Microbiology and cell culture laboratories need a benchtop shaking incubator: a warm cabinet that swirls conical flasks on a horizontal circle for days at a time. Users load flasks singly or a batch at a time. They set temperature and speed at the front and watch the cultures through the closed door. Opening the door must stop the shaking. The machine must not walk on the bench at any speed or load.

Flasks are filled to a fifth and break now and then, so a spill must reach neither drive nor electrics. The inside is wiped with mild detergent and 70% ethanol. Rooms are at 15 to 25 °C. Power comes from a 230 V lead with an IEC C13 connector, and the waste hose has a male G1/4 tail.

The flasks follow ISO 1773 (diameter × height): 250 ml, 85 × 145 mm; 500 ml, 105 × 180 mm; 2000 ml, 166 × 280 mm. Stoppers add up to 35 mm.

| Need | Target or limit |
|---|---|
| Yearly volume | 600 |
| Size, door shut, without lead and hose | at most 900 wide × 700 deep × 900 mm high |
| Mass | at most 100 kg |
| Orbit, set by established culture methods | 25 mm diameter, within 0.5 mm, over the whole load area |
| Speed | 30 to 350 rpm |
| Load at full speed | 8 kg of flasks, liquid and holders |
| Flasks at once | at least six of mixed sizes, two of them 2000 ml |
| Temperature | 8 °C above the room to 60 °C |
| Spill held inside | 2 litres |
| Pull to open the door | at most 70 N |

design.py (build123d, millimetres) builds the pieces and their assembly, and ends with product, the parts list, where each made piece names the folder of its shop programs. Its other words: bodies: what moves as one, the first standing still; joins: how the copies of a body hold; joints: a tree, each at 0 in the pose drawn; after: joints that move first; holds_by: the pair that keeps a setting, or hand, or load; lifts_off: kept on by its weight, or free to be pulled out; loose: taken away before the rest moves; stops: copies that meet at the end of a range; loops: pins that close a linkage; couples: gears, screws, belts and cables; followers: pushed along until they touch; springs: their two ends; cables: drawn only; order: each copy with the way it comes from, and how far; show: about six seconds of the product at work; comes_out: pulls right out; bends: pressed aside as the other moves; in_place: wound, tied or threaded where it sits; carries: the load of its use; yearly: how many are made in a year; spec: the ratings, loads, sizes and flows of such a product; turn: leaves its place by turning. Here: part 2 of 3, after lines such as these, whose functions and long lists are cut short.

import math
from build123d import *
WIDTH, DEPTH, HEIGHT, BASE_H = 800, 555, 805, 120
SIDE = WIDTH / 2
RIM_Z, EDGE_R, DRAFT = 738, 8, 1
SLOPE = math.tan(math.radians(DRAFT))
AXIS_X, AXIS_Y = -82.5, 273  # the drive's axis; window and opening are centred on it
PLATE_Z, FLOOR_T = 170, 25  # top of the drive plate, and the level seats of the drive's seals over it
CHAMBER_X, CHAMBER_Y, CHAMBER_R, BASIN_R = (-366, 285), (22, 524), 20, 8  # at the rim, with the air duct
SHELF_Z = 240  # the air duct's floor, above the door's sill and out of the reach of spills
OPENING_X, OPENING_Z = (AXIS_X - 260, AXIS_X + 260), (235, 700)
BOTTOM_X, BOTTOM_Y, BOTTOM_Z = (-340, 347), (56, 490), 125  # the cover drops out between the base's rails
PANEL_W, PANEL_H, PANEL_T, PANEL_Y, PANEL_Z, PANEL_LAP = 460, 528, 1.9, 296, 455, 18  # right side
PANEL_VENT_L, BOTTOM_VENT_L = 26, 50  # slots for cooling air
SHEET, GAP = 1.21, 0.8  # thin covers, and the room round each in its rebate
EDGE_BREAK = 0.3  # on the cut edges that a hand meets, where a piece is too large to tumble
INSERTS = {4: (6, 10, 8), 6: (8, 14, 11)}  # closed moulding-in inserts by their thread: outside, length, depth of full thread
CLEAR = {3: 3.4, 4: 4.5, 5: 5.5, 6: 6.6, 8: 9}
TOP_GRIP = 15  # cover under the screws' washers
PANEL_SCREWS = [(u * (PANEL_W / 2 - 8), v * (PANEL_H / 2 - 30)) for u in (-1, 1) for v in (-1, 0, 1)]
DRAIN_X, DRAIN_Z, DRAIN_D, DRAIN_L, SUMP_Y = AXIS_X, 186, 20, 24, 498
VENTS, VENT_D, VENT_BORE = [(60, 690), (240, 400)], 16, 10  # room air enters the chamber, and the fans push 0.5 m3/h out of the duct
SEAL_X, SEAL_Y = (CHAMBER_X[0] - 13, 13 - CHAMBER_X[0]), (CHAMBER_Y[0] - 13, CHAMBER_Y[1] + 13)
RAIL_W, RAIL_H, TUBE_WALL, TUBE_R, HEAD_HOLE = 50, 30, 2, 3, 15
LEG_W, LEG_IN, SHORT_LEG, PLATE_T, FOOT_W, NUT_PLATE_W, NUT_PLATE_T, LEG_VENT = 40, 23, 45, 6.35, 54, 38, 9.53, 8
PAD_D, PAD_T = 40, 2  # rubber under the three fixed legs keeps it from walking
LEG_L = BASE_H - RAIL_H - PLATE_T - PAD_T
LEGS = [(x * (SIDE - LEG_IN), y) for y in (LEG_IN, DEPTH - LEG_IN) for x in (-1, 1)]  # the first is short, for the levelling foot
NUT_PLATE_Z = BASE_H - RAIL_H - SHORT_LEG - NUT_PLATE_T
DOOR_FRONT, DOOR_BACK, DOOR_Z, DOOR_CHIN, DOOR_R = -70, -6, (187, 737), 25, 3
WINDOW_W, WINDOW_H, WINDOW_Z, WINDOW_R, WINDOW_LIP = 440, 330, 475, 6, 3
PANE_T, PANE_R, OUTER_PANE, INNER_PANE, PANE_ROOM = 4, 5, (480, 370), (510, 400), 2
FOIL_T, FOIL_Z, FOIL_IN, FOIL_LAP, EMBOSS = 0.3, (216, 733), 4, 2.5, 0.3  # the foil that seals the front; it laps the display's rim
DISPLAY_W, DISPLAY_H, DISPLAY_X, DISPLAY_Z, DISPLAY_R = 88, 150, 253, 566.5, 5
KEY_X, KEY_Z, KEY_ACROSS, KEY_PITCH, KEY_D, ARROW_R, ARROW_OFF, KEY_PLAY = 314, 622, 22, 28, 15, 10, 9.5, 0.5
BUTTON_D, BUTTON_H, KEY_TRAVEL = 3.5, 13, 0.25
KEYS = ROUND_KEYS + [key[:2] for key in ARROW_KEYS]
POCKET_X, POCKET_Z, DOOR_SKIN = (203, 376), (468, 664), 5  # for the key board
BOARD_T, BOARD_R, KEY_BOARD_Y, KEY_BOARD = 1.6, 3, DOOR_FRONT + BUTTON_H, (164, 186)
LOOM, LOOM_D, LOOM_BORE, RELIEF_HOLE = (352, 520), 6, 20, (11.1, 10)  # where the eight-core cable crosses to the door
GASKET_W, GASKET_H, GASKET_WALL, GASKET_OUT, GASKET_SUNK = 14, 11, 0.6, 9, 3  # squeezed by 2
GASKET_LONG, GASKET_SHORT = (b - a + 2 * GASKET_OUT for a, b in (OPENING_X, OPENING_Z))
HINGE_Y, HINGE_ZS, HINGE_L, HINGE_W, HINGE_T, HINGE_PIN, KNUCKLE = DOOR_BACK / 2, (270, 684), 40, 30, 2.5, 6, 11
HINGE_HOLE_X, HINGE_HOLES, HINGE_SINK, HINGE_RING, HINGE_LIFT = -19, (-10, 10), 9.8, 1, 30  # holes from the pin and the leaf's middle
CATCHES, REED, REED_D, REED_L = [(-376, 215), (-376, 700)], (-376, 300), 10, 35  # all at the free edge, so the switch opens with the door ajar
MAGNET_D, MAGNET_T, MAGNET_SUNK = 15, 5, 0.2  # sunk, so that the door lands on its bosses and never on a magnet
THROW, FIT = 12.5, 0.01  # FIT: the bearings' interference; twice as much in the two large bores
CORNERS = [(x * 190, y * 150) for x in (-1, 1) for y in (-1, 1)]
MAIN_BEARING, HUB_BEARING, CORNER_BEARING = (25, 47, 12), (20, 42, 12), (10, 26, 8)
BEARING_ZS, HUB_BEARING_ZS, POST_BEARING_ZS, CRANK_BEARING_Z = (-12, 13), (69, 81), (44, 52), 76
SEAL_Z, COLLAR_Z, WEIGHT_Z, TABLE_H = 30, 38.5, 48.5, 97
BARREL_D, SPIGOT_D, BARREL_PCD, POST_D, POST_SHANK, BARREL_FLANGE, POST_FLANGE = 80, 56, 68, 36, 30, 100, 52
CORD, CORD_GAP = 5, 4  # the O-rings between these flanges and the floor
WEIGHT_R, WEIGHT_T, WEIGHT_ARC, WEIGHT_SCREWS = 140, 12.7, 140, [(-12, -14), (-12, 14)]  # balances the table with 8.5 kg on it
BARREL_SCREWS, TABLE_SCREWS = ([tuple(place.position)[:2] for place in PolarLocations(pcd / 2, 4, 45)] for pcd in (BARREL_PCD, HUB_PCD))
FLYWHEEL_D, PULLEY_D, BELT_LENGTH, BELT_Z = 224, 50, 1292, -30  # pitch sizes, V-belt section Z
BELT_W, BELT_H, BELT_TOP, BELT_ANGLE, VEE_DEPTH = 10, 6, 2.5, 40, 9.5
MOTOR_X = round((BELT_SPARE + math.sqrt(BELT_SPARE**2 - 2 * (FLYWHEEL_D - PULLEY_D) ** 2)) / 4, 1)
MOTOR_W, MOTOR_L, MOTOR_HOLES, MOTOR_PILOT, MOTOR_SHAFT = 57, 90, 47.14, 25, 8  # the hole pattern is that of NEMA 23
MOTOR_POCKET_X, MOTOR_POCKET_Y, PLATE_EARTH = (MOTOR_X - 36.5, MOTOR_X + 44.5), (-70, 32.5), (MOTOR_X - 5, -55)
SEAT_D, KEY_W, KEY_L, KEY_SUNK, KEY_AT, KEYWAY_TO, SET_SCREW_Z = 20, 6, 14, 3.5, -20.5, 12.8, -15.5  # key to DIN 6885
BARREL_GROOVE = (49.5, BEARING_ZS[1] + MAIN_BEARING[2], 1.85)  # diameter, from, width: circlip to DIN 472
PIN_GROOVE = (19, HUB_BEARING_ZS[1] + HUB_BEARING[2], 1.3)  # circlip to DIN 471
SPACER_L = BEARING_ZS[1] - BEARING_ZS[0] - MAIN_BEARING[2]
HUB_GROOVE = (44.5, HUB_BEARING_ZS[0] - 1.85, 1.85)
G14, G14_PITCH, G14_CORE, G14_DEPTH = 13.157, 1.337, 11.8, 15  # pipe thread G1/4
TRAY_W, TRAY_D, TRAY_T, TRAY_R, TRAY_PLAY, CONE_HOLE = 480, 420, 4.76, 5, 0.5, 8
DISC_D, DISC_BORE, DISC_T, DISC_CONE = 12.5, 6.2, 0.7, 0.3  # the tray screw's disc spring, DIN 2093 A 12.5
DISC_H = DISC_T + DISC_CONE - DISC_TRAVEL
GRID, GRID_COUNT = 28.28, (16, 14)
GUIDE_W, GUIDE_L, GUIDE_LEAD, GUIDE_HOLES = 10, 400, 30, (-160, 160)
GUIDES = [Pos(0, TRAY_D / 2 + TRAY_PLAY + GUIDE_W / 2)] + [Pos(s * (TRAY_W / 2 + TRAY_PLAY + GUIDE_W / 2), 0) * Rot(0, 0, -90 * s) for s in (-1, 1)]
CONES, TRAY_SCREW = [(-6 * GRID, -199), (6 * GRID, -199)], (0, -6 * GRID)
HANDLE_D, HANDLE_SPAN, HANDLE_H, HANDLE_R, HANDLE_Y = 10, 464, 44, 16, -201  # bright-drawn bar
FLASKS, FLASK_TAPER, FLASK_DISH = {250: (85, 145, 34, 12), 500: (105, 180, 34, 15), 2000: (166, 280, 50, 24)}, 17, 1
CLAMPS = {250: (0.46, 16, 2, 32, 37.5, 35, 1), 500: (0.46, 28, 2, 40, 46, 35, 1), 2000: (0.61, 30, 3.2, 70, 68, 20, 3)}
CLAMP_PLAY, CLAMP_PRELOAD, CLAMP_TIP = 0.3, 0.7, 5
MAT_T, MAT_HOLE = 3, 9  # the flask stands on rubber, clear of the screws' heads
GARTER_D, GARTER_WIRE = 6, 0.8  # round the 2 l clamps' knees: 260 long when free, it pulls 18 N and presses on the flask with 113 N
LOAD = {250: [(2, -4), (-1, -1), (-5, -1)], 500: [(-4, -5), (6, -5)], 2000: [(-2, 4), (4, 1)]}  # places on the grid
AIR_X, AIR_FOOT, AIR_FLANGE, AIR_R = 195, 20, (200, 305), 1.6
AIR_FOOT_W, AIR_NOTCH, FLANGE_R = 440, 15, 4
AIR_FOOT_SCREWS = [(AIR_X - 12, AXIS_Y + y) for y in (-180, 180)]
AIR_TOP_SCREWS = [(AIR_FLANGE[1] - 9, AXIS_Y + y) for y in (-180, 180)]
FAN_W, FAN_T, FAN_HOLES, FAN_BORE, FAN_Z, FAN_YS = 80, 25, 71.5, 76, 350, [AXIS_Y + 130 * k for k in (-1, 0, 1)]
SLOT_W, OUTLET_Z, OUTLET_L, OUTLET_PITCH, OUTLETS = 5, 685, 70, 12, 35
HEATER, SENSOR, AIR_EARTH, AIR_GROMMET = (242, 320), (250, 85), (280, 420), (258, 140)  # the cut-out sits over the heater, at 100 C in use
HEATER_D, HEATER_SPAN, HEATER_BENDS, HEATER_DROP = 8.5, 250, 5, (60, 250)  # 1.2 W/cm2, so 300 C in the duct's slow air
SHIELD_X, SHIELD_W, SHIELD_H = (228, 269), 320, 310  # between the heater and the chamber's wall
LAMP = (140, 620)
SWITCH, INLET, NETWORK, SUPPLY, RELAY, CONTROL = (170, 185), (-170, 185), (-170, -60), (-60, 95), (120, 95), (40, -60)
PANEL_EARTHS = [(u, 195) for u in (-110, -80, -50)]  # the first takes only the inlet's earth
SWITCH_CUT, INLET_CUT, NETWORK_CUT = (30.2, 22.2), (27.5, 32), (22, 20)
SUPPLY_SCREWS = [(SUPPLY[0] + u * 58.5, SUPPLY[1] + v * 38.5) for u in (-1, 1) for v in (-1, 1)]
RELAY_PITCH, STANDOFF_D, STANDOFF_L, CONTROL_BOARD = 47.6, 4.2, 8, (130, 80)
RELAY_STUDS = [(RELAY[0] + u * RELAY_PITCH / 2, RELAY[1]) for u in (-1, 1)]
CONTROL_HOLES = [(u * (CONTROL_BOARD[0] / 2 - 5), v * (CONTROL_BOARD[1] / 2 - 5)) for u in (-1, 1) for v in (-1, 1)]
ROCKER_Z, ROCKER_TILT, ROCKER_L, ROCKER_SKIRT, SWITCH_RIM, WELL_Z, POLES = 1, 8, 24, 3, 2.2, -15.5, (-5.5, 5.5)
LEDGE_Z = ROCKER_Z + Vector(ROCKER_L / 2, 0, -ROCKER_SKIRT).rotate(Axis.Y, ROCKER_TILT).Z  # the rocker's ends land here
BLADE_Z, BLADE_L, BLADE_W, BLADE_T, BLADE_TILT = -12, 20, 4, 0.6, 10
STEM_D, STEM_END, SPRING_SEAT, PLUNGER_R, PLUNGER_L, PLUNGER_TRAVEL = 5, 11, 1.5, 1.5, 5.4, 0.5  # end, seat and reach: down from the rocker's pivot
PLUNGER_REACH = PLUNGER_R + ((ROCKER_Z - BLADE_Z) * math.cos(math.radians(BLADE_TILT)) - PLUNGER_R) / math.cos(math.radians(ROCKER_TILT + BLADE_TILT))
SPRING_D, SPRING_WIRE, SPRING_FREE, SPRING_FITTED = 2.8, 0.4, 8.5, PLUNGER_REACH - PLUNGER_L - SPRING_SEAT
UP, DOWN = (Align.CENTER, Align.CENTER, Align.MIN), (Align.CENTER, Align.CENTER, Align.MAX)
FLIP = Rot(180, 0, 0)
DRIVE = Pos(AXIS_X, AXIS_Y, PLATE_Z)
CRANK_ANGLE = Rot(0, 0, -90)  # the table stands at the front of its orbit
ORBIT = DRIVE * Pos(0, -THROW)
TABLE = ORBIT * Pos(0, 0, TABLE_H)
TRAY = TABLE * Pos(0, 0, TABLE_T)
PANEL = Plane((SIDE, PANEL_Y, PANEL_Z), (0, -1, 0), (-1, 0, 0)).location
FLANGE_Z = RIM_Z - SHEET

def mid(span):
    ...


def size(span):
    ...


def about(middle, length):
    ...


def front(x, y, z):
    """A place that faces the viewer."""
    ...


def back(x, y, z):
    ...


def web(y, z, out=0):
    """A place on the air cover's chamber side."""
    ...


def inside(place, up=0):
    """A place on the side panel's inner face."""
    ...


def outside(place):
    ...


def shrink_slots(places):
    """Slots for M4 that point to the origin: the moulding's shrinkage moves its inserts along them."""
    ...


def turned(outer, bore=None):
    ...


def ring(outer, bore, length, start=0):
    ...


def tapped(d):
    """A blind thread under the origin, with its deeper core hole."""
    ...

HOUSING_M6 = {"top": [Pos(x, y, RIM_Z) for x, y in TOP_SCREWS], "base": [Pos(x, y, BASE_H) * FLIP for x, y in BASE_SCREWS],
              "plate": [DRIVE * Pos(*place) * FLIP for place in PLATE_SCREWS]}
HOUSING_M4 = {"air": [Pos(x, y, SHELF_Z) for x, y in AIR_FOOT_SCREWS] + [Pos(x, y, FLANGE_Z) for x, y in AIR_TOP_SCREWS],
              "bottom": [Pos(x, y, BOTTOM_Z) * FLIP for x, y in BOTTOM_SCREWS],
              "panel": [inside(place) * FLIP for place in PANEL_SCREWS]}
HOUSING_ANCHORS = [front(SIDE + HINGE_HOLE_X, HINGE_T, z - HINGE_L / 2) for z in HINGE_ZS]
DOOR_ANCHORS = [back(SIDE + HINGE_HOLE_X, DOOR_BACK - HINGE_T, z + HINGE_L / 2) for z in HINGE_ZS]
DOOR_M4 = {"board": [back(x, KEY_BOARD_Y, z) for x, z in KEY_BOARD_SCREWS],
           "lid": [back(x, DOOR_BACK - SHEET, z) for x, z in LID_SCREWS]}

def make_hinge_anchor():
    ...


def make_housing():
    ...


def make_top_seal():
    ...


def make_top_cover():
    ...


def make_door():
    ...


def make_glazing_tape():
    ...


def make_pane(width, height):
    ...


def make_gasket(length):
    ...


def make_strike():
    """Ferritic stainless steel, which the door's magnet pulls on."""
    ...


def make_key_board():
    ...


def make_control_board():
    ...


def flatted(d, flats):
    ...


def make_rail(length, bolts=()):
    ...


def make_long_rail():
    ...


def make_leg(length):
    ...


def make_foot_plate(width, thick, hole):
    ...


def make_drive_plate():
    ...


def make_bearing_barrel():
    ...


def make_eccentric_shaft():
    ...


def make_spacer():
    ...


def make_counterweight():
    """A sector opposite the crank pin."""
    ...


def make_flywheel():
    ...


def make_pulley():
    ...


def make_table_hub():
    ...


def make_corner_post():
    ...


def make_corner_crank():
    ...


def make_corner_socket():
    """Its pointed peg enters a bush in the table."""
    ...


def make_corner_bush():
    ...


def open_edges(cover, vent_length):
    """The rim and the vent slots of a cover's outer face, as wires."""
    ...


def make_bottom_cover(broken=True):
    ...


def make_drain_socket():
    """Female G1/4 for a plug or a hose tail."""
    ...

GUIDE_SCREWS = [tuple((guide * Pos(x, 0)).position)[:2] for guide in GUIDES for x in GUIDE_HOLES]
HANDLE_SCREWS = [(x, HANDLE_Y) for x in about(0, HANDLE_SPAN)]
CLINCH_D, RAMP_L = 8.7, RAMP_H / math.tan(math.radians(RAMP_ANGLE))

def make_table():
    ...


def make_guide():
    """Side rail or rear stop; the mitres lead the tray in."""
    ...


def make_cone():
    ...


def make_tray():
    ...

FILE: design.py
def make_handle():
    left, right = about(0, HANDLE_SPAN)
    with BuildPart() as handle:
        with BuildLine(Plane.XZ) as path:
            FilletPolyline((left, 0), (left, HANDLE_H), (right, HANDLE_H), (right, 0), radius=HANDLE_R)
        with BuildSketch():
            with Locations((left, 0)):
                Circle(HANDLE_D / 2)
        sweep(path=path.wire())
        with Locations(Pos(left, 0) * FLIP, Pos(right, 0) * FLIP):
            add(tapped(4), mode=Mode.SUBTRACT)
    return handle.part


def flask_toe(ml):
    """Where the flask's cone, drawn on, meets its base."""
    belly, _, _, heel = FLASKS[ml]
    return belly / 2 - heel + heel / math.tan(math.radians(45 - FLASK_TAPER / 2))


def finger(ml):
    """The middle line of a clamp's finger: base, upright, a leg that presses on the flask's cone, and the lead-in."""
    (belly, _, _, heel), (t, *_, grip, flare, _) = FLASKS[ml], CLAMPS[ml]
    out = belly / 2 + CLAMP_PLAY + t / 2
    knee = (grip + t / 2 - CLAMP_PRELOAD, t + MAT_T + (flask_toe(ml) - grip) / math.tan(math.radians(FLASK_TAPER)))
    tip = min(out + 2, knee[0] + 12)
    return [(0, t / 2), (out, t / 2), (out, MAT_T + heel + 5), knee, (tip, knee[1] + (tip - knee[0]) / math.tan(math.radians(flare)))]


def clamp_screws(ml):
    return [tuple(place.position)[:2] for place in PolarLocations(CLAMPS[ml][-1] * GRID / math.sqrt(2), 4).local_locations]


def make_clamp(ml):
    t, width, radius, base, *_ = CLAMPS[ml]
    with BuildPart() as arm:
        with BuildSketch(Plane.XZ):
            with BuildLine():
                FilletPolyline(*finger(ml), radius=radius + t / 2)
            trace(line_width=t)
        extrude(amount=width / 2, both=True)
        fillet(arm.edges().filter_by(lambda edge: edge.length < 2 * t).sort_by(Axis.Z)[-2:], CLAMP_TIP)
    with BuildPart() as clamp:
        Cylinder(base, t, align=UP)
        with PolarLocations(0, 4):
            add(arm.part)
        with Locations(*clamp_screws(ml)):
            Hole(CLEAR[4] / 2)
    return clamp.part


def make_mat(ml):
    with BuildPart() as mat:
        Cylinder(CLAMPS[ml][3], MAT_T, align=UP)
        with Locations(*clamp_screws(ml)):
            Hole(MAT_HOLE / 2)
    return mat.part


def make_garter():
    # between the fingers it lies on the glass; drawn round, with its coils as a tube and its hooked joint as a gap
    (t, width, *_), (r, z) = CLAMPS[2000], finger(2000)[3]
    with BuildPart() as garter:
        with BuildSketch(Plane.XZ), Locations((math.hypot(r + t / 2, width / 2) + GARTER_D / 2, z)):
            Circle(GARTER_D / 2)
            Circle(GARTER_D / 2 - GARTER_WIRE, mode=Mode.SUBTRACT)
        revolve(axis=Axis.Z, revolution_arc=359)
    return garter.part


# Air cover and side panel

AIR_PATH = [(AIR_X - AIR_FOOT, SHELF_Z + SHEET / 2), (AIR_X + SHEET / 2, SHELF_Z + SHEET / 2), (AIR_X + SHEET / 2, RIM_Z - SHEET / 2), (AIR_FLANGE[1], RIM_Z - SHEET / 2)]
AIR_TOP_W = size(CHAMBER_Y) - 3
AIR_LOW_W = AIR_TOP_W - 2 * SLOPE * (RIM_Z - SHELF_Z - AIR_NOTCH)
FAN_SCREWS = [(y + s * FAN_HOLES / 2, FAN_Z + t * FAN_HOLES / 2) for y in FAN_YS for s in (-1, 1) for t in (-1, 1)]
SHIELD_HOLES = [*[((HEATER[0], y), 14.5) for y in about(HEATER[1], HEATER_SPAN)], (HEATER, CLEAR[4])]
FLANGE_HOLES = [*SHIELD_HOLES, (SENSOR, 8.4), (AIR_GROMMET, 16), *[(place, CLEAR[4]) for place in AIR_TOP_SCREWS]]


def web_openings():
    """Fan guards, outlets and holes, by y and z."""
    with BuildSketch() as openings:
        for k in range(-4, 5):
            across = k * (SLOT_W + 3)
            with Locations(*[(y + across, FAN_Z) for y in FAN_YS]):
                SlotOverall(round(math.sqrt(FAN_BORE**2 - 4 * across**2)), SLOT_W, rotation=90)
        with Locations((AXIS_Y, OUTLET_Z)), GridLocations(OUTLET_PITCH, 0, OUTLETS, 1):
            SlotOverall(OUTLET_L, SLOT_W, rotation=90)
        for places, d in ((FAN_SCREWS, CLEAR[4]), ([LAMP], 12.4)):
            with Locations(*places):
                Circle(d / 2)
    return openings.sketch


def make_air_cover():
    # its flange is bedded in silicone, which also fills the gap round it, the grommet and the cut-out's hole; the sealant isn't drawn
    half = [(AIR_FOOT_W / 2, SHELF_Z), (AIR_FOOT_W / 2, SHELF_Z + AIR_NOTCH), (AIR_LOW_W / 2, SHELF_Z + AIR_NOTCH), (AIR_TOP_W / 2, RIM_Z)]
    with BuildPart() as cover:
        with BuildSketch(Plane.XZ.offset(-AXIS_Y)):
            with BuildLine():
                FilletPolyline(*AIR_PATH, radius=AIR_R + SHEET / 2)
            trace(line_width=SHEET)
        extrude(amount=AIR_TOP_W / 2, both=True)
        with BuildSketch(Plane.YZ):  # the edges follow the chamber's walls
            Polygon(*[(AXIS_Y + y, z) for y, z in half], *[(AXIS_Y - y, z) for y, z in half[::-1]], align=None)
        extrude(amount=SIDE, mode=Mode.INTERSECT)
        with BuildSketch(Plane.XY.offset(FLANGE_Z)):
            with Locations((mid(AIR_FLANGE), AXIS_Y)):
                RectangleRounded(size(AIR_FLANGE), size(SEAL_Y), FLANGE_R)
        extrude(amount=SHEET)
        with BuildSketch(Plane.YZ.offset(AIR_X)):
            add(web_openings())
        extrude(amount=SHEET, mode=Mode.SUBTRACT)
        for place, d in FLANGE_HOLES + [(place, CLEAR[4]) for place in AIR_FOOT_SCREWS]:
            with Locations(place):
                Cylinder(d / 2, HEIGHT, align=UP, mode=Mode.SUBTRACT)
    return cover.part


def make_heat_shield():
    """Hangs under the air cover's flange, on the heater's glands."""
    x, z = SHIELD_X[1] - SHEET / 2, FLANGE_Z - SHEET / 2
    with BuildPart() as shield:
        with BuildSketch(Plane.XZ.offset(-HEATER[1])):
            with BuildLine():
                FilletPolyline((SHIELD_X[0], z), (x, z), (x, FLANGE_Z - SHIELD_H), radius=AIR_R + SHEET / 2)
            trace(line_width=SHEET)
        extrude(amount=SHIELD_W / 2, both=True)
        for place, d in SHIELD_HOLES:
            with Locations((*place, FLANGE_Z)):
                Hole(d / 2)
    return shield.part


STANDOFFS = [(CONTROL[0] + u, CONTROL[1] + v) for u, v in CONTROL_HOLES]


def make_side_panel(broken=True):
    with BuildPart() as panel:
        with BuildSketch():
            RectangleRounded(PANEL_W, PANEL_H, 4)
            add(shrink_slots(PANEL_SCREWS), mode=Mode.SUBTRACT)
            for places, d in ((SUPPLY_SCREWS, CLEAR[3]), (RELAY_STUDS, 4), (STANDOFFS, STANDOFF_D)):
                with Locations(*places):
                    Circle(d / 2, mode=Mode.SUBTRACT)
            for place, cut in ((SWITCH, SWITCH_CUT), (INLET, INLET_CUT), (NETWORK, NETWORK_CUT)):
                with Locations(place):
                    Rectangle(*cut, mode=Mode.SUBTRACT)
            with GridLocations(12, 450, 22, 2):  # cooling air in and out
                SlotOverall(PANEL_VENT_L, 4, rotation=90, mode=Mode.SUBTRACT)
        extrude(amount=PANEL_T)
        if broken:
            chamfer([edge for wire in open_edges(panel, PANEL_VENT_L) for edge in wire.edges()], EDGE_BREAK)
    return panel.part


# Standard parts

HEADS = {"ISO4762": {5: (8.5, 5), 6: (10, 6), 8: (13, 8)}, "ISO7380": {3: (5.7, 1.65), 4: (7.6, 2.2)}, "ISO10642": {4: (8.96, 2.48), 6: (13.44, 3.72)}}


def make_screw(kind, d, length):
    head, high = HEADS[kind][d]
    top = {"ISO4762": [(d / 2, 0), (head / 2, 0), (head / 2, high, d / 10)],
           "ISO7380": [(d / 2, 0), (head / 2, 0), (head / 2, 0.15 * high), (0.43 * head, 0.5 * high), (0.24 * head, high)],
           "ISO10642": [(d / 2, -high), (head / 2, 0)]}[kind]
    with BuildPart() as screw:
        add(turned([(d / 2, -length, d / 10), *top]))
        with BuildSketch(Plane.XY.offset(top[-1][1])):
            RegularPolygon(d * (0.4 if kind == "ISO4762" else 0.32), 6, major_radius=False)
        extrude(amount=-0.55 * high, mode=Mode.SUBTRACT)
    return screw.part


def make_nut(d, flats, high):
    with BuildPart() as nut:
        with BuildSketch():
            RegularPolygon(flats / 2, 6, major_radius=False)
            Circle(d / 2, mode=Mode.SUBTRACT)
        extrude(amount=high)
    return nut.part


def make_hexagon_screw(d, length, flats, high):
    with BuildPart() as screw:
        with BuildSketch():
            RegularPolygon(flats / 2, 6, major_radius=False)
        extrude(amount=high)
        add(turned([(d / 2, -length, d / 10), (d / 2, 0)]))
    return screw.part


def make_insert(d):
    outside, long, deep = INSERTS[d]
    return turned([(outside / 2, -long), (outside / 2, 0)], [(0, -deep - 1), (d / 2, -deep - 1), (d / 2, 0)])


def make_lock_nut():
    with BuildPart() as nut:
        add(make_nut(4, 7, 3.2))
        add(turned([(3.3, 3.2), (3.3, 5, 0.5)], [(2, 3.2), (2, 5)]))
    return nut.part


def make_bearing(sizes):
    """The inner and the outer ring."""
    bore, outer, width = sizes
    race = (bore + 0.32 * (outer - bore)) / 2
    return (turned([(race, 0), (race, width)], [(bore / 2, 0, 0.4), (bore / 2, width, 0.4)]),
            turned([(outer / 2, 0, 0.4), (outer / 2, width, 0.4)], [(race + 0.05, 0), (race + 0.05, width)]))


def make_circlip(outer, bore, thick):
    with BuildPart() as clip:
        add(ring(outer, bore, thick))
        Box(bore / 6, outer, thick, align=(Align.CENTER, Align.MAX, Align.MIN), mode=Mode.SUBTRACT)
    return clip.part


def make_o_ring(bore):
    with BuildPart() as o_ring:
        Torus((bore + CORD) / 2, CORD / 2)
    return o_ring.part


def make_shaft_seal():
    return turned([(23.5, 0, 0.5), (23.5, 7, 0.5)], [(16.5, 0), (15, 5), (16.6, 6.6), (17.3, 6.6), (17.3, 2), (21, 2), (21, 7)])


def make_parallel_key():
    with BuildPart() as key:
        with BuildSketch():
            SlotOverall(KEY_L, KEY_W)
        extrude(amount=KEY_W)
    return key.part


def make_belt():
    lean = math.asin((FLYWHEEL_D - PULLEY_D) / 2 / MOTOR_X)
    way = Vector(math.sin(lean), math.cos(lean))
    a, b = way * FLYWHEEL_D / 2, Vector(MOTOR_X, 0) + way * PULLEY_D / 2
    low = BELT_W / 2 - BELT_H * math.tan(math.radians(BELT_ANGLE / 2))
    with BuildPart() as belt:
        with BuildLine() as pitch:
            Line(a, b)
            ThreePointArc(b, (MOTOR_X + PULLEY_D / 2, 0), (b.X, -b.Y))
            Line((b.X, -b.Y), (a.X, -a.Y))
            ThreePointArc((a.X, -a.Y), (-FLYWHEEL_D / 2, 0), a)
        with BuildSketch(Plane(a, way, (way.Y, -way.X, 0))):
            Polygon((BELT_TOP, -BELT_W / 2), (BELT_TOP, BELT_W / 2), (BELT_TOP - BELT_H, low), (BELT_TOP - BELT_H, -low), align=None)
        sweep(path=pitch.wire())
    return belt.part


def make_motor():
    with BuildPart() as motor:
        with BuildSketch():
            RectangleRounded(MOTOR_W, MOTOR_W, 4)
            with GridLocations(MOTOR_HOLES, MOTOR_HOLES, 2, 2):
                Circle(2.5, mode=Mode.SUBTRACT)
        extrude(amount=10)
        add(turned([(MOTOR_PILOT / 2, -2), (MOTOR_PILOT / 2, 0), (MOTOR_W / 2 - 0.5, 0), (MOTOR_W / 2 - 0.5, MOTOR_L, 2)]))
        Cylinder(MOTOR_SHAFT / 2 + 0.03, 60, mode=Mode.SUBTRACT)
    return motor.part


def make_motor_shaft():
    with BuildPart() as shaft:
        add(turned([(MOTOR_SHAFT / 2 - FIT, -36, 0.5), (MOTOR_SHAFT / 2 - FIT, 30)]))
        with Locations((MOTOR_SHAFT / 2, 0, -8)):  # flat for the set screw
            Box(1, MOTOR_SHAFT, 30, align=DOWN, mode=Mode.SUBTRACT)
    return shaft.part


def make_hinge_leaf(up):
    """As sold, open flat with the pin along y: -1 is the frame's leaf, below the joint, and 1 the door's."""
    long = HINGE_L - HINGE_RING / 2
    with BuildPart() as leaf:
        with Locations((up * HINGE_W / 2, up * (HINGE_L - long / 2))):
            Box(HINGE_W, long, HINGE_T, align=UP)
        fillet(leaf.edges().filter_by(Axis.Z).sort_by(lambda edge: up * edge.center().X)[-2:], 2 * HINGE_T)
        with Locations(front(0, up * (HINGE_L - long / 2), KNUCKLE / 2)):
            Cylinder(KNUCKLE / 2, long)
        with Locations(*[(-up * HINGE_HOLE_X, up * HINGE_L / 2 + y, HINGE_T) for y in HINGE_HOLES]):
            CounterSinkHole(2.65, HINGE_SINK / 2, counter_sink_angle=90)
        with Locations(back(0, 0, KNUCKLE / 2)):
            if up > 0:
                Cylinder(HINGE_PIN / 2 + 0.05, HINGE_L, align=UP, mode=Mode.SUBTRACT)
            else:
                add(turned([(HINGE_PIN / 2, -HINGE_L), (HINGE_PIN / 2, HINGE_LIFT, 0.2 * HINGE_PIN)]))
    return leaf.part


def make_hinge_ring():
    with BuildPart() as washer:
        with Locations(front(0, 0, KNUCKLE / 2)):
            Cylinder(KNUCKLE / 2, HINGE_RING - 0.04)
            Cylinder(HINGE_PIN / 2 + 0.05, HINGE_RING, mode=Mode.SUBTRACT)
    return washer.part


def make_thumb_screw():
    with BuildPart() as screw:
        add(turned([(3, -16, 0.6), (3, 0), (6, 0), (6, 10), (12, 10, 0.6), (12, 15, 0.6)]))
        with Locations((0, 0, 12.5)), PolarLocations(12, 36):
            Box(0.8, 0.8, 5, rotation=(0, 0, 45), mode=Mode.SUBTRACT)
    return screw.part


def make_disc_spring():
    """DIN 2093 A 12.5, as tightened."""
    with BuildPart() as spring:
        with BuildSketch(Plane.XZ):
            Polygon((DISC_BORE / 2, DISC_H - DISC_T), (DISC_D / 2, 0), (DISC_D / 2, DISC_T), (DISC_BORE / 2, DISC_H), align=None)
        revolve(axis=Axis.Z)
    return spring.part


def make_foot_stud():
    with BuildPart() as stud:
        Cylinder(5, 50, align=UP)
        with BuildSketch():
            RegularPolygon(6.5, 6, major_radius=False)
        extrude(amount=-6)
        with Locations((0, 0, -14)):
            Sphere(7)
            Cylinder(4, 8, align=UP)
    return stud.part


def make_foot_base():
    with BuildPart() as base:
        add(turned([(25, -24), (25, -20, 1.2), (18, -15), (10, -10.6)]))
        with Locations((0, 0, -14)):
            Sphere(7.02, mode=Mode.SUBTRACT)
    return base.part


def make_drain_plug():
    with BuildPart() as plug:
        add(turned([(G14 / 2, -12, 1), (G14 / 2, 0), (9, 0), (9, 3, 0.5)]))
        with BuildSketch(Plane.XY.offset(3)):
            RegularPolygon(3, 6, major_radius=False)
        extrude(amount=-7, mode=Mode.SUBTRACT)
    return plug.part


def make_grommet():
    return turned([(10, -2, 1), (10, 0), (8, 0), (8, SHEET), (10, SHEET), (10, SHEET + 2, 1)], [(6, -2), (6, SHEET + 2)])


def make_strain_relief():
    hole, flats = RELIEF_HOLE
    with BuildPart() as bush:
        add(turned([(hole / 2 - 0.9, -9), (hole / 2 + 0.5, -2.5), (hole / 2 - 0.1, -2.5), (hole / 2 - 0.1, 0)]))
        Box(2 * hole, flats - 0.2, 20, mode=Mode.INTERSECT)
        extrude(flatted(hole + 3, flats + 2.4), 6)
        Hole(LOOM_D / 2)
    return bush.part


def make_ring_terminal():
    with BuildPart() as terminal:
        add(ring(8, 4.3, 0.8))
        with Locations((3, 0, 0)):
            Box(6, 3, 0.8, align=(Align.MIN, Align.CENTER, Align.MIN))
        with Locations(Pos(8, 0, 2) * Rot(0, 90, 0)):
            Cylinder(2, 9, align=UP)
    return terminal.part


def make_fan_frame():
    with BuildPart() as frame:
        with BuildSketch(Plane.XY, Plane.XY.offset(FAN_T - 4)):
            RectangleRounded(FAN_W, FAN_W, 4)
            with GridLocations(FAN_HOLES, FAN_HOLES, 2, 2):
                Circle(2.15, mode=Mode.SUBTRACT)
        extrude(amount=4)
        Cylinder(FAN_W / 2 - 0.2, FAN_T, align=UP)
        Cylinder(FAN_BORE / 2, FAN_T, align=UP, mode=Mode.SUBTRACT)
        Cylinder(17.5, 3, align=UP)
        Cylinder(2, 15, align=UP)
        with PolarLocations(0, 2, angular_range=180):
            Box(FAN_BORE + 1, 4, 3, align=UP)
    return frame.part


def make_fan_rotor():
    with BuildPart() as rotor:
        with Locations((0, 0, 13)), PolarLocations(26, 7):
            Box(21, 20, 1.2, rotation=(40, 0, 0))
        with Locations((0, 0, 3.2)):
            Cylinder(FAN_BORE / 2 - 1, FAN_T, align=UP, mode=Mode.INTERSECT)
            Cylinder(17.5, FAN_T - 5, align=UP)
        Cylinder(2.03, 15, align=UP, mode=Mode.SUBTRACT)
    return rotor.part


def make_heater():
    """A tube in six legs that hangs from two glands, its tabs above them."""
    pitch, here = HEATER_SPAN / HEATER_BENDS, (-HEATER_SPAN / 2, 0)
    with BuildPart() as heater:
        with BuildLine(Plane.YZ) as path:
            for k in range(HEATER_BENDS):
                y, z = here[0], -HEATER_DROP[(k + 1) % 2]
                Line(here, (y, z))
                here = (y + pitch, z)
                ThreePointArc((y, z), (y + pitch / 2, z - (-1) ** k * pitch / 2), here)
            Line(here, (here[0], 0))
        with BuildSketch():
            with Locations((0, -HEATER_SPAN / 2)):
                Circle(HEATER_D / 2)
        sweep(path=path.wire())
        with Locations(*[(0, y) for y in about(0, HEATER_SPAN)]):
            add(turned([(7, -5), (7, 15, 1), (3.75, 15), (3.75, 25)]))
            add(make_nut(10, 19, 5).moved(FLIP))
            Box(6.3, 0.8, 36, align=UP)
    return heater.part


def make_cut_out():
    with BuildPart() as thermostat:
        add(turned([(2, -6, 0.4), (2, 0), (8.5, 0), (8.5, 4.5), (7.5, 4.5), (7.5, 11)]))
        with Locations((0, -5, 11), (0, 5, 11)):
            Box(6.3, 0.8, 9, align=UP)
    return thermostat.part


def make_snap_in(rim, cut, depth, tabs=(), mouth=None):
    """A unit that snaps into the side panel from outside, its rim on z = 0."""
    with BuildPart() as unit:
        Box(*rim, align=UP)
        Box(cut[0] - 0.2, cut[1] - 0.2, depth, align=DOWN)
        with BuildSketch(Plane.XZ):
            Polygon((cut[0] / 2 - 0.2, -PANEL_T - 6), (cut[0] / 2 + 0.5, -PANEL_T), (cut[0] / 2 - 0.2, -PANEL_T), align=None)
            mirror(about=Plane.YZ)
        extrude(amount=4, both=True)
        for x, y in tabs:
            with Locations((x, y, -depth)):
                Box(0.8, 6.3, 9, align=DOWN)
        with Locations((0, mouth[3], rim[2])):
            Box(*mouth[:3], align=DOWN, mode=Mode.SUBTRACT)
    return unit.part


INLET_TABS, SWITCH_TABS = [(-7, 3), (7, 3), (0, 9)], [(x, y) for x in (0, 10) for y in POLES]


def make_inlet():
    """IEC 60320 C14, with the fuse drawer under it."""
    with BuildPart() as inlet:
        add(make_snap_in((31, 36, 3), INLET_CUT, 24, INLET_TABS, (24.4, 16.4, 17, 5)))
        for x, y, long in ((-7, 3, 12), (7, 3, 12), (0, 7, 15)):
            with Locations((x, y, -14)):
                Box(2, 4, long, align=UP)
        with Locations((0, -10, 3)):
            Box(24, 9, 0.8, align=UP)
    return inlet.part


def ridge(below):
    """The plunger's way over a contact blade, by x and z."""
    top, fall = BLADE_Z - below, BLADE_L / 2 * math.tan(math.radians(BLADE_TILT))
    return [(BLADE_L / 2, top - fall), (0, top), (-BLADE_L / 2, top - fall)]


def make_switch():
    with BuildPart() as switch:
        add(make_snap_in((32, 25, SWITCH_RIM), SWITCH_CUT, 17, SWITCH_TABS, (27, 19, SWITCH_RIM - LEDGE_Z, 0)))
        Box(BLADE_L + 1, 19, -WELL_Z, align=DOWN, mode=Mode.SUBTRACT)
        with Locations(Pos(0, 0, ROCKER_Z) * Rot(90, 0, 0)):
            Cylinder(0.8, 20)
        with BuildSketch(*[Plane.XZ.offset(y) for y in POLES]):  # a bed under each blade
            Polygon(*ridge(BLADE_T), (-BLADE_L / 2, WELL_Z), (BLADE_L / 2, WELL_Z), align=None)
        extrude(amount=BLADE_W / 2, both=True)
    return switch.part


def make_rocker():
    end = ROCKER_L / 2
    with BuildPart() as rocker:
        with BuildSketch(Plane.XZ):
            Polygon((-end, -ROCKER_SKIRT), (end, -ROCKER_SKIRT), (end, 4.5), (0, 3), (-end, 4.5), align=None)
            Circle(0.83, mode=Mode.SUBTRACT)
        extrude(amount=9.3, both=True)
        with Locations(*[(0, y, -SPRING_SEAT) for y in POLES]):  # each stem holds a spring and guides its plunger
            Cylinder(STEM_D / 2, STEM_END - SPRING_SEAT, align=DOWN)
            Cylinder(PLUNGER_R + 0.05, STEM_END, align=DOWN, mode=Mode.SUBTRACT)
    return rocker.part


def make_plunger():
    with BuildPart() as plunger:
        with BuildSketch(Plane.XZ):
            Rectangle(PLUNGER_R, PLUNGER_L, align=Align.MIN)
            with Locations((0, PLUNGER_L)):
                SlotOverall(2 * PLUNGER_L, 2 * PLUNGER_R, rotation=90, mode=Mode.INTERSECT)
        revolve(axis=Axis.Z)
    return plunger.part


def make_contact_blade():
    # it tips over as the plunger passes its middle; drawn fixed, as one ridge with the slopes of both positions and without its contacts
    with BuildPart() as blade:
        with BuildSketch(Plane.XZ):
            Polygon(*ridge(0), *ridge(BLADE_T)[::-1], align=None)
        extrude(amount=BLADE_W / 2, both=True)
    return blade.part


SUPPLY_ENDS = {name: (71, 9.5 * k - 41, 19.5) for k, name in enumerate(("L", "N", "E", "minus", "motor minus", "plus", "motor plus"))}
RELAY_ENDS = {k + 1: (x * 24, y * 13, 17) for k, (x, y) in enumerate(((-1, -1), (-1, 1), (1, 1), (1, -1)))}


def make_supply():
    with BuildPart() as supply:
        Box(159, 97, 17, align=UP)
        with Locations((-8.5, 0)):
            Box(142, 97, 30, align=UP)
        with Locations(*SUPPLY_ENDS.values()):
            Cylinder(3.3, 2.5, align=DOWN)
        with Locations(*[(u - SUPPLY[0], v - SUPPLY[1]) for u, v in SUPPLY_SCREWS]):  # a screw may go 2 in, as it does through the coated panel
            Cylinder(1.5, 3, align=UP, mode=Mode.SUBTRACT)
    return supply.part


def make_relay():
    with BuildPart() as relay:
        Box(60, 45, 14, align=UP)
        Box(36, 45, 23, align=UP)
        with Locations(*RELAY_ENDS.values()):
            Cylinder(3.5, 3, align=DOWN)
        with Locations(*[(x, 0, 3) for x in about(0, RELAY_PITCH)]):
            Box(14, 14, 30, align=UP, mode=Mode.SUBTRACT)
            Hole(CLEAR[4] / 2)
    return relay.part


def make_tact_switch():
    with BuildPart() as body:
        Box(6, 6, 3.5, align=UP)
        with Locations((0, 0, 1)):
            Cylinder(BUTTON_D / 2 + 0.03, 3, align=UP, mode=Mode.SUBTRACT)
    return body.part


def make_display():
    with BuildPart() as display:
        with BuildSketch():
            RectangleRounded(DISPLAY_W + 2 * FOIL_LAP, DISPLAY_H + 2 * FOIL_LAP, DISPLAY_R)
        extrude(amount=KEY_BOARD_Y - DOOR_FRONT)
    return display.part


def make_display_segments():
    """The lit bars of the two readings, temperature and speed."""
    bars = {"a": (0, 10, 0), "b": (5, 5, 90), "c": (5, -5, 90), "d": (0, -10, 0), "e": (-5, -5, 90), "f": (-5, 5, 90), "g": (0, 0, 0)}
    with BuildPart() as segments:
        with BuildSketch():
            for y, digits in ((KEY_PITCH * 2, ("abcdg", "abc", "abcdef")), (0, ("bc", "acdfg", "abcdef"))):
                for k, lit in enumerate(digits):
                    with Locations(*[Location((17 * k - 12 + bars[b][0], y + bars[b][1]), bars[b][2]) for b in lit]):
                        SlotOverall(8.4, 2)
            with Locations((13.5, KEY_PITCH * 2 - 10)):
                Circle(1.1)
        extrude(amount=0.1)
    return segments.part


def make_heating_foil():
    """Clear and conductive all over; its bus bars lie outside the view."""
    with BuildPart() as foil:
        with BuildSketch():
            RectangleRounded(*OUTER_PANE, PANE_R)
        extrude(amount=0.4)
    return foil.part


def make_flask(ml):
    belly, high, neck, heel = FLASKS[ml]
    toe, taper = flask_toe(ml), math.tan(math.radians(FLASK_TAPER))
    with BuildPart() as flask:
        with BuildSketch(Plane.XZ) as section:
            for wall, mode in ((0, Mode.ADD), (2, Mode.SUBTRACT)):
                x = toe - wall / math.tan(math.radians(45 - FLASK_TAPER / 2))
                with BuildSketch(mode=mode) as side:
                    Polygon((0, FLASK_DISH + wall), (belly / 4, wall), (x, wall), (neck / 2 - wall, wall + (x - neck / 2 + wall) / taper), (neck / 2 - wall, high), (0, high), align=None)
                    fillet(side.vertices().sort_by(Axis.X)[-1], heel - wall)
            with Locations((neck / 2, high - 2)):
                Circle(1.8)
        revolve(axis=Axis.Z)
    return flask.part


def make_stopper(neck):
    return turned([(neck / 2 - 4, -0.9 * neck, 1), (neck / 2 - 1.95, 0), (neck / 2 - 1, 0.7 * neck, 1.5)])


# Where the copies stand

def on_tray(ml):
    return [TRAY * Pos(i * GRID, j * GRID, TRAY_T) * Rot(0, 0, 45) for i, j in LOAD[ml]]


def in_clamps(ml, up=MAT_T):
    return [place * Pos(0, 0, CLAMPS[ml][0] + up) for place in on_tray(ml)]


def over(places, up):
    return [place * Pos(0, 0, up) for place in places]


def under_plate(x, y):
    return DRIVE * Pos(x, y, -PLATE_T) * FLIP


def on_flange(place, up=0):
    return Pos(*place, RIM_Z + up)


PADS = [Pos(*place, PAD_T) for place in LEGS[1:]]
SHAFT = DRIVE * CRANK_ANGLE
PIN = SHAFT * Pos(THROW, 0)
MOTOR = DRIVE * Pos(MOTOR_X, 0)
POSTS = [DRIVE * Pos(*place) for place in CORNERS]
SOCKETS = [ORBIT * Pos(*place) for place in CORNERS]
HINGES = [Pos(SIDE, HINGE_Y, z) for z in HINGE_ZS]
FRAME_LEAVES, DOOR_LEAVES = ([place * Rot(0, 0, turn) * front(0, KNUCKLE / 2, 0) for place in HINGES] for turn in (0, 180))
HINGE_HEAD = HINGE_T - (HINGE_SINK - HEADS["ISO10642"][4][0]) / 2
FANS = [web(y, FAN_Z, -SHEET - FAN_T) for y in FAN_YS]
BUTTONS = [front(x, KEY_BOARD_Y, z) for x, z in KEYS]
OPENING = back(AXIS_X, DOOR_BACK - GASKET_SUNK, mid(OPENING_Z))
DRAIN = back(DRAIN_X, DEPTH, DRAIN_Z)

WELD_STUDS = [*[inside(place) * Rot(0, 0, -90) for place in PANEL_EARTHS], on_flange(AIR_EARTH)]
EARTHS = [*over(WELD_STUDS, 1), DRIVE * Pos(*PLATE_EARTH)]  # each terminal lies on bare metal, a stud's flange or the zinc
MOTOR_SCREWS = [under_plate(MOTOR_X + x, y) for x in about(0, MOTOR_HOLES) for y in about(0, MOTOR_HOLES)]  # hexagon heads: a spanner reaches over the base's rail
GLANDS = [on_flange((HEATER[0], y)) for y in about(HEATER[1], HEATER_SPAN)]
ROCKER = outside(SWITCH) * Pos(0, 0, ROCKER_Z) * Rot(0, ROCKER_TILT, 0)
PLUNGERS = [ROCKER * Pos(0, y, -PLUNGER_REACH) for y in POLES]
CONTROLLER = inside(CONTROL, STANDOFF_L - PANEL_T)
CORNER_RINGS = [place * Pos(0, 0, z) for place in POSTS for z in POST_BEARING_ZS] + over(SOCKETS, CRANK_BEARING_Z)

if __name__ == "__main__":
    m4_insert, m6_insert, m6_washer = make_insert(4), make_insert(6), ring(12, 6.4, 1.6)
    m4_screw, m4_nut = make_screw("ISO7380", 4, 8), make_nut(4, 7, 3.2)
    m8_screw, weld_stud = make_screw("ISO4762", 8, 20), turned([(2.75, 0), (2.75, 1), (2, 1), (2, 12, 0.5)])
    main_rings, hub_rings, corner_rings = map(make_bearing, (MAIN_BEARING, HUB_BEARING, CORNER_BEARING))
    magnet, stud = turned([(MAGNET_D / 2, 0, 0.2), (MAGNET_D / 2, MAGNET_T, 0.2)]), turned([(2, 0), (2, 12, 0.5)])
    stopper = make_stopper(FLASKS[250][2])

    def at(places, piece):
        return [place * piece for place in places]

    assembly = Compound(children=[
        *at([Pos(0, y, BASE_H - RAIL_H / 2) * Rot(0, 0, turn) for y, turn in ((RAIL_W / 2, 180), (DEPTH - RAIL_W / 2, 0))], make_long_rail()),  # Long rail
        *at([Pos(s * (SIDE - RAIL_W / 2), DEPTH / 2, BASE_H - RAIL_H / 2) * Rot(0, 0, -90 * s) for s in (-1, 1)], make_rail(DEPTH)),  # Side rail
        *at(over(PADS, PLATE_T), make_leg(LEG_L)),  # Leg
        *at(PADS, make_foot_plate(FOOT_W, PLATE_T, LEG_VENT)),  # Foot plate
        *at(PADS, turned([(0.42 * PAD_D, -PAD_T), (PAD_D / 2, 0)])),  # Foot pad
        Pos(*LEGS[0], NUT_PLATE_Z + NUT_PLATE_T) * make_leg(SHORT_LEG),  # Short leg-1
        Pos(*LEGS[0], NUT_PLATE_Z) * make_foot_plate(NUT_PLATE_W, NUT_PLATE_T, 10),  # Nut plate-1
        Pos(*LEGS[0], NUT_PLATE_Z - 5) * make_nut(10, 16, 5),  # Foot nut-1
        Pos(*LEGS[0], 24) * make_foot_stud(),  # Levelling stud-1
        Pos(*LEGS[0], 24) * make_foot_base(),  # Levelling foot-1
        *at(over(HOUSING_M6["base"], TUBE_WALL), m6_washer),  # Base washer
        *at(over(HOUSING_M6["base"], TUBE_WALL + 1.6), make_screw("ISO4762", 6, 12)),  # Base screw
        make_housing(),  # Housing-1
        *at(sum(HOUSING_M6.values(), []), m6_insert),  # Large insert
        *at(sum(HOUSING_M4.values(), []), m4_insert),  # Housing insert
        DRAIN * make_drain_socket(),  # Drain socket-1
        DRAIN * make_drain_plug(),  # Drain plug-1
        *at([back(x, DEPTH, z) for x, z in VENTS], turned([(VENT_D / 2 + 0.25, -14, 1), (VENT_D / 2 + 0.25, 0), (12, 0), (12, 2, 0.5)], [(VENT_BORE / 2, -14), (VENT_BORE / 2, 2)])),  # Vent bush
        back(REED[0], MAGNET_SUNK, REED[1]) * magnet,  # Housing magnet-1
        *at([back(x, 0, z) for x, z in CATCHES], make_strike()),  # Strike
        Pos(0, 0, RIM_Z) * make_top_cover(),  # Top cover-1
        Pos(0, 0, RIM_Z) * make_top_seal(),  # Top seal-1
        *at(over(HOUSING_M6["top"], TOP_GRIP), m6_washer),  # Top washer
        *at(over(HOUSING_M6["top"], TOP_GRIP + 1.6), make_screw("ISO4762", 6, 25)),  # Top screw
        Pos(mid(BOTTOM_X), AXIS_Y, BOTTOM_Z - SHEET) * make_bottom_cover(),  # Bottom cover-1
        *at(over(HOUSING_M4["bottom"], SHEET), m4_screw),  # Bottom screw
        DRIVE * Pos(0, 0, -PLATE_T) * make_drive_plate(),  # Drive plate-1
        *at(over(HOUSING_M6["plate"], PLATE_T), m6_washer),  # Plate washer
        *at(over(HOUSING_M6["plate"], PLATE_T + 1.6), make_screw("ISO4762", 6, 16)),  # Plate screw
        DRIVE * make_bearing_barrel(),  # Bearing housing-1
        DRIVE * Pos(0, 0, FLOOR_T + CORD_GAP / 2) * make_o_ring(BARREL_D),  # Main O-ring-1
        *at([under_plate(*place) for place in BARREL_SCREWS], make_screw("ISO4762", 5, 16)),  # Bearing housing screw
        *at([DRIVE * Pos(0, 0, z) for z in BEARING_ZS], main_rings[0]),  # Main inner ring
        *at([DRIVE * Pos(0, 0, z) for z in BEARING_ZS], main_rings[1]),  # Main outer ring
        DRIVE * Pos(0, 0, BEARING_ZS[1] - SPACER_L) * make_spacer(),  # Spacer-1
        DRIVE * Pos(0, 0, BARREL_GROOVE[1]) * make_circlip(BARREL_GROOVE[0], 41.5, 1.75),  # Main circlip-1
        DRIVE * Pos(0, 0, SEAL_Z) * make_shaft_seal(),  # Shaft seal-1
        SHAFT * make_eccentric_shaft(),  # Eccentric shaft-1
        SHAFT * Pos(0, 0, WEIGHT_Z) * make_counterweight(),  # Counterweight-1
        *at([SHAFT * Pos(x, y, WEIGHT_Z + WEIGHT_T) for x, y in WEIGHT_SCREWS], make_screw("ISO10642", 6, 20)),  # Weight screw
        SHAFT * Pos(SEAT_D / 2 - KEY_SUNK, 0, KEY_AT) * Rot(0, 90, 0) * make_parallel_key(),  # Parallel key-1
        SHAFT * make_flywheel(),  # Flywheel-1
        DRIVE * Pos(0, 0, BELT_Z - 2) * ring(24, 8.4, 2),  # Flywheel washer-1
        DRIVE * Pos(0, 0, BELT_Z - 2) * FLIP * m8_screw,  # Flywheel screw-1
        DRIVE * Pos(0, 0, BELT_Z) * make_belt(),  # Belt-1
        MOTOR * make_motor(),  # Motor-1
        MOTOR * make_motor_shaft(),  # Motor shaft-1
        *at(MOTOR_SCREWS, ring(10, 5.3, 1)),  # Motor washer
        *at(over(MOTOR_SCREWS, 1), make_hexagon_screw(5, 16, 8, 3.5)),  # Motor screw
        MOTOR * make_pulley(),  # Pulley-1
        MOTOR * Pos(MOTOR_SHAFT / 2 + 7.5, 0, SET_SCREW_Z) * Rot(0, 90, 0) * turned([(2.5, -8, 0.6), (2.5, 0)]),  # Set screw-1
        ORBIT * make_table_hub(),  # Table hub-1
        *at([PIN * Pos(0, 0, z) for z in HUB_BEARING_ZS], hub_rings[0]),  # Hub inner ring
        *at([PIN * Pos(0, 0, z) for z in HUB_BEARING_ZS], hub_rings[1]),  # Hub outer ring
        ORBIT * Pos(0, 0, HUB_BEARING_ZS[0] - 1.75) * make_circlip(HUB_GROOVE[0], 37, 1.75),  # Hub circlip-1
        PIN * Pos(0, 0, PIN_GROOVE[1]) * make_circlip(24, PIN_GROOVE[0], 1.2),  # Pin circlip-1
        *at(POSTS, make_corner_post()),  # Corner post
        *at(over(POSTS, FLOOR_T + CORD_GAP / 2), make_o_ring(POST_D)),  # Post O-ring
        *at([under_plate(*place) for place in CORNERS], m8_screw),  # Post screw
        *at([place * CRANK_ANGLE for place in POSTS], make_corner_crank()),  # Corner crank
        *at(CORNER_RINGS, corner_rings[0]),  # Corner inner ring
        *at(CORNER_RINGS, corner_rings[1]),  # Corner outer ring
        *at(SOCKETS, make_corner_socket()),  # Corner socket
        *at(over(SOCKETS, TABLE_H), make_corner_bush()),  # Corner bush
        TABLE * make_table(),  # Table-1
        *at([TRAY * Pos(*place) for place in TABLE_SCREWS], make_screw("ISO10642", 6, 16)),  # Table screw
        *at([TRAY * place for place in GUIDES], make_guide()),  # Tray guide
        *at([TRAY * Pos(*place, GUIDE_W) for place in GUIDE_SCREWS], make_screw("ISO7380", 4, 16)),  # Guide screw
        *at([TRAY * Pos(*place) for place in CONES], make_cone()),  # Locating cone
        TABLE * Pos(*TRAY_SCREW) * FLIP * turned([(CLINCH_D / 2, -0.9), (CLINCH_D / 2, 0), (5.5, 0), (5.5, 4)], [(3, -0.9), (3, 4)]),  # Table nut-1
        TRAY * make_tray(),  # Tray-1
        TRAY * Pos(0, HANDLE_Y, TRAY_T) * make_handle(),  # Tray handle-1
        *at([TRAY * Pos(*place) * FLIP for place in HANDLE_SCREWS], make_screw("ISO10642", 4, 16)),  # Handle screw
        TRAY * Pos(*TRAY_SCREW, TRAY_T + DISC_H) * make_thumb_screw(),  # Tray screw-1
        TRAY * Pos(*TRAY_SCREW, TRAY_T) * make_disc_spring(),  # Tray screw spring-1
        *at(on_tray(250), make_clamp(250)),  # Small clamp
        *at(on_tray(500), make_clamp(500)),  # Medium clamp
        *at(on_tray(2000), make_clamp(2000)),  # Large clamp
        *at([place * Pos(*hole) for ml in LOAD for place in in_clamps(ml, 0) for hole in clamp_screws(ml)], make_screw("ISO7380", 4, 5)),  # Clamp screw
        *at(in_clamps(250, 0), make_mat(250)),  # Small mat
        *at(in_clamps(500, 0), make_mat(500)),  # Medium mat
        *at(in_clamps(2000, 0), make_mat(2000)),  # Large mat
        *at(on_tray(2000), make_garter()),  # Garter spring
        *at(in_clamps(250), make_flask(250)),  # Small flask
        *at(in_clamps(500), make_flask(500)),  # Medium flask
        *at(in_clamps(2000), make_flask(2000)),  # Large flask
        *at(over(in_clamps(250), FLASKS[250][1]) + over(in_clamps(500), FLASKS[500][1]), stopper),  # Stopper
        *at(over(in_clamps(2000), FLASKS[2000][1]), make_stopper(FLASKS[2000][2])),  # Large stopper
        make_air_cover(),  # Air cover-1
        *at(over(HOUSING_M4["air"], SHEET), m4_screw),  # Air cover screw
        *at(FANS, make_fan_frame()),  # Fan frame
        *at(FANS, make_fan_rotor()),  # Fan rotor
        *at([web(*place) for place in FAN_SCREWS], make_screw("ISO7380", 4, 12)),  # Fan screw
        *at([web(*place, -SHEET - 4) * FLIP for place in FAN_SCREWS], make_lock_nut()),  # Fan nut
        make_heat_shield(),  # Heat shield-1
        on_flange(HEATER, -2 * SHEET) * make_heater(),  # Heater-1
        *at(GLANDS, ring(20, 14.2, 1.5)),  # Heater sealing ring
        *at(over(GLANDS, 1.5), make_nut(14, 21, 7)),  # Heater nut
        on_flange(HEATER) * make_cut_out(),  # Thermal cut-out-1
        on_flange(HEATER, -2 * SHEET) * FLIP * m4_nut,  # Cut-out nut-1
        on_flange(SENSOR) * ring(12, 8.2, 1),  # Sensor sealing ring-1
        on_flange(SENSOR, 1) * turned([(3, -300, 1), (3, -10), (4, -10), (4, 0), (7, 0), (7, 8), (3, 8), (3, 20)]),  # Temperature sensor-1
        on_flange(SENSOR, -SHEET) * FLIP * make_nut(8, 13, 4),  # Sensor nut-1
        web(*LAMP) * turned([(6, -12), (6, 0), (24, 0), (24, 6), (18, 10)]),  # LED lamp-1
        web(*LAMP, -SHEET) * FLIP * make_nut(12, 18, 6),  # Lamp nut-1
        on_flange(AIR_GROMMET, -SHEET) * make_grommet(),  # Grommet-1
        PANEL * make_side_panel(),  # Side panel-1
        *at(over(HOUSING_M4["panel"], PANEL_T), m4_screw),  # Panel screw
        *at([PANEL * Pos(*place) for place in RELAY_STUDS] + [DRIVE * Pos(*PLATE_EARTH, -PLATE_T)], stud),  # Stud
        *at(WELD_STUDS[:3], weld_stud),  # Panel earth stud
        WELD_STUDS[3] * weld_stud,  # Heater earth stud-1
        *at(EARTHS, make_ring_terminal()),  # Earth terminal
        *at(over(EARTHS, 0.8), ring(8, 4.3, 0.5)),  # Earth washer
        *at(over(EARTHS, 1.3), m4_nut),  # Earth nut
        *at([inside(place, 3) for place in RELAY_STUDS], make_lock_nut()),  # Relay nut
        inside(RELAY) * make_relay(),  # Heater relay-1
        inside(SUPPLY) * make_supply(),  # Power supply-1
        *at([outside(place) for place in SUPPLY_SCREWS], make_screw("ISO7380", 3, 4)),  # Supply screw
        *at([PANEL * Pos(*place) for place in STANDOFFS], ring(STANDOFF_D, 3, STANDOFF_L)),  # Standoff
        CONTROLLER * make_control_board(),  # Control board-1
        *at([CONTROLLER * Pos(*place, BOARD_T) for place in CONTROL_HOLES], make_screw("ISO7380", 3, 6)),  # Control board screw
        outside(INLET) * make_inlet(),  # Mains inlet-1
        outside(SWITCH) * make_switch(),  # Mains switch-1
        ROCKER * make_rocker(),  # Mains rocker-1
        *at(over(PLUNGERS, PLUNGER_L), ring(SPRING_D, SPRING_D - 2 * SPRING_WIRE, SPRING_FITTED)),  # Rocker spring
        *at(PLUNGERS, make_plunger()),  # Rocker plunger
        *at([outside(SWITCH) * Pos(0, y) for y in POLES], make_contact_blade()),  # Contact blade
        outside(NETWORK) * make_snap_in((26, 24, 2), NETWORK_CUT, 36, mouth=(11.9, 8.4, 16, 0)),  # Network socket-1
        make_door(),  # Door-1
        *at(sum(DOOR_M4.values(), []), m4_insert),  # Door insert
        *at(FRAME_LEAVES, make_hinge_leaf(-1)),  # Frame leaf
        *at(FRAME_LEAVES, make_hinge_ring()),  # Hinge ring
        *at(DOOR_LEAVES, make_hinge_leaf(1)),  # Door leaf
        *at(HOUSING_ANCHORS + DOOR_ANCHORS, make_hinge_anchor()),  # Hinge anchor
        *at([place * Pos(0, y, HINGE_HEAD) for place in HOUSING_ANCHORS + DOOR_ANCHORS for y in HINGE_HOLES], make_screw("ISO10642", 4, 12)),  # Hinge screw
        *at([front(x, -MAGNET_SUNK, z) for x, z in CATCHES], magnet),  # Catch magnet
        front(REED[0], DOOR_BACK, REED[1]) * turned([(REED_D / 2, 0), (REED_D / 2, REED_L)]),  # Door reed switch-1
        back(AXIS_X, DOOR_FRONT + WINDOW_LIP, WINDOW_Z) * make_pane(*OUTER_PANE),  # Outer pane-1
        front(AXIS_X, DOOR_BACK, WINDOW_Z) * make_pane(*INNER_PANE),  # Inner pane-1
        front(AXIS_X, DOOR_BACK - PANE_T, WINDOW_Z) * make_glazing_tape(),  # Glazing tape-1
        front(AXIS_X, DOOR_BACK - PANE_T, WINDOW_Z) * make_heating_foil(),  # Window heating foil-1
        *at([OPENING * Rot(0, 0, turn) * Pos(0, GASKET_SHORT / 2) for turn in (0, 180)], make_gasket(GASKET_LONG)),  # Long gasket
        *at([OPENING * Rot(0, 0, turn) * Pos(0, GASKET_LONG / 2) for turn in (90, 270)], make_gasket(GASKET_SHORT)),  # Short gasket
        front(mid(POCKET_X), KEY_BOARD_Y + BOARD_T, mid(POCKET_Z)) * make_key_board(),  # Key board-1
        *at(over(DOOR_M4["board"], BOARD_T), m4_screw),  # Key board screw
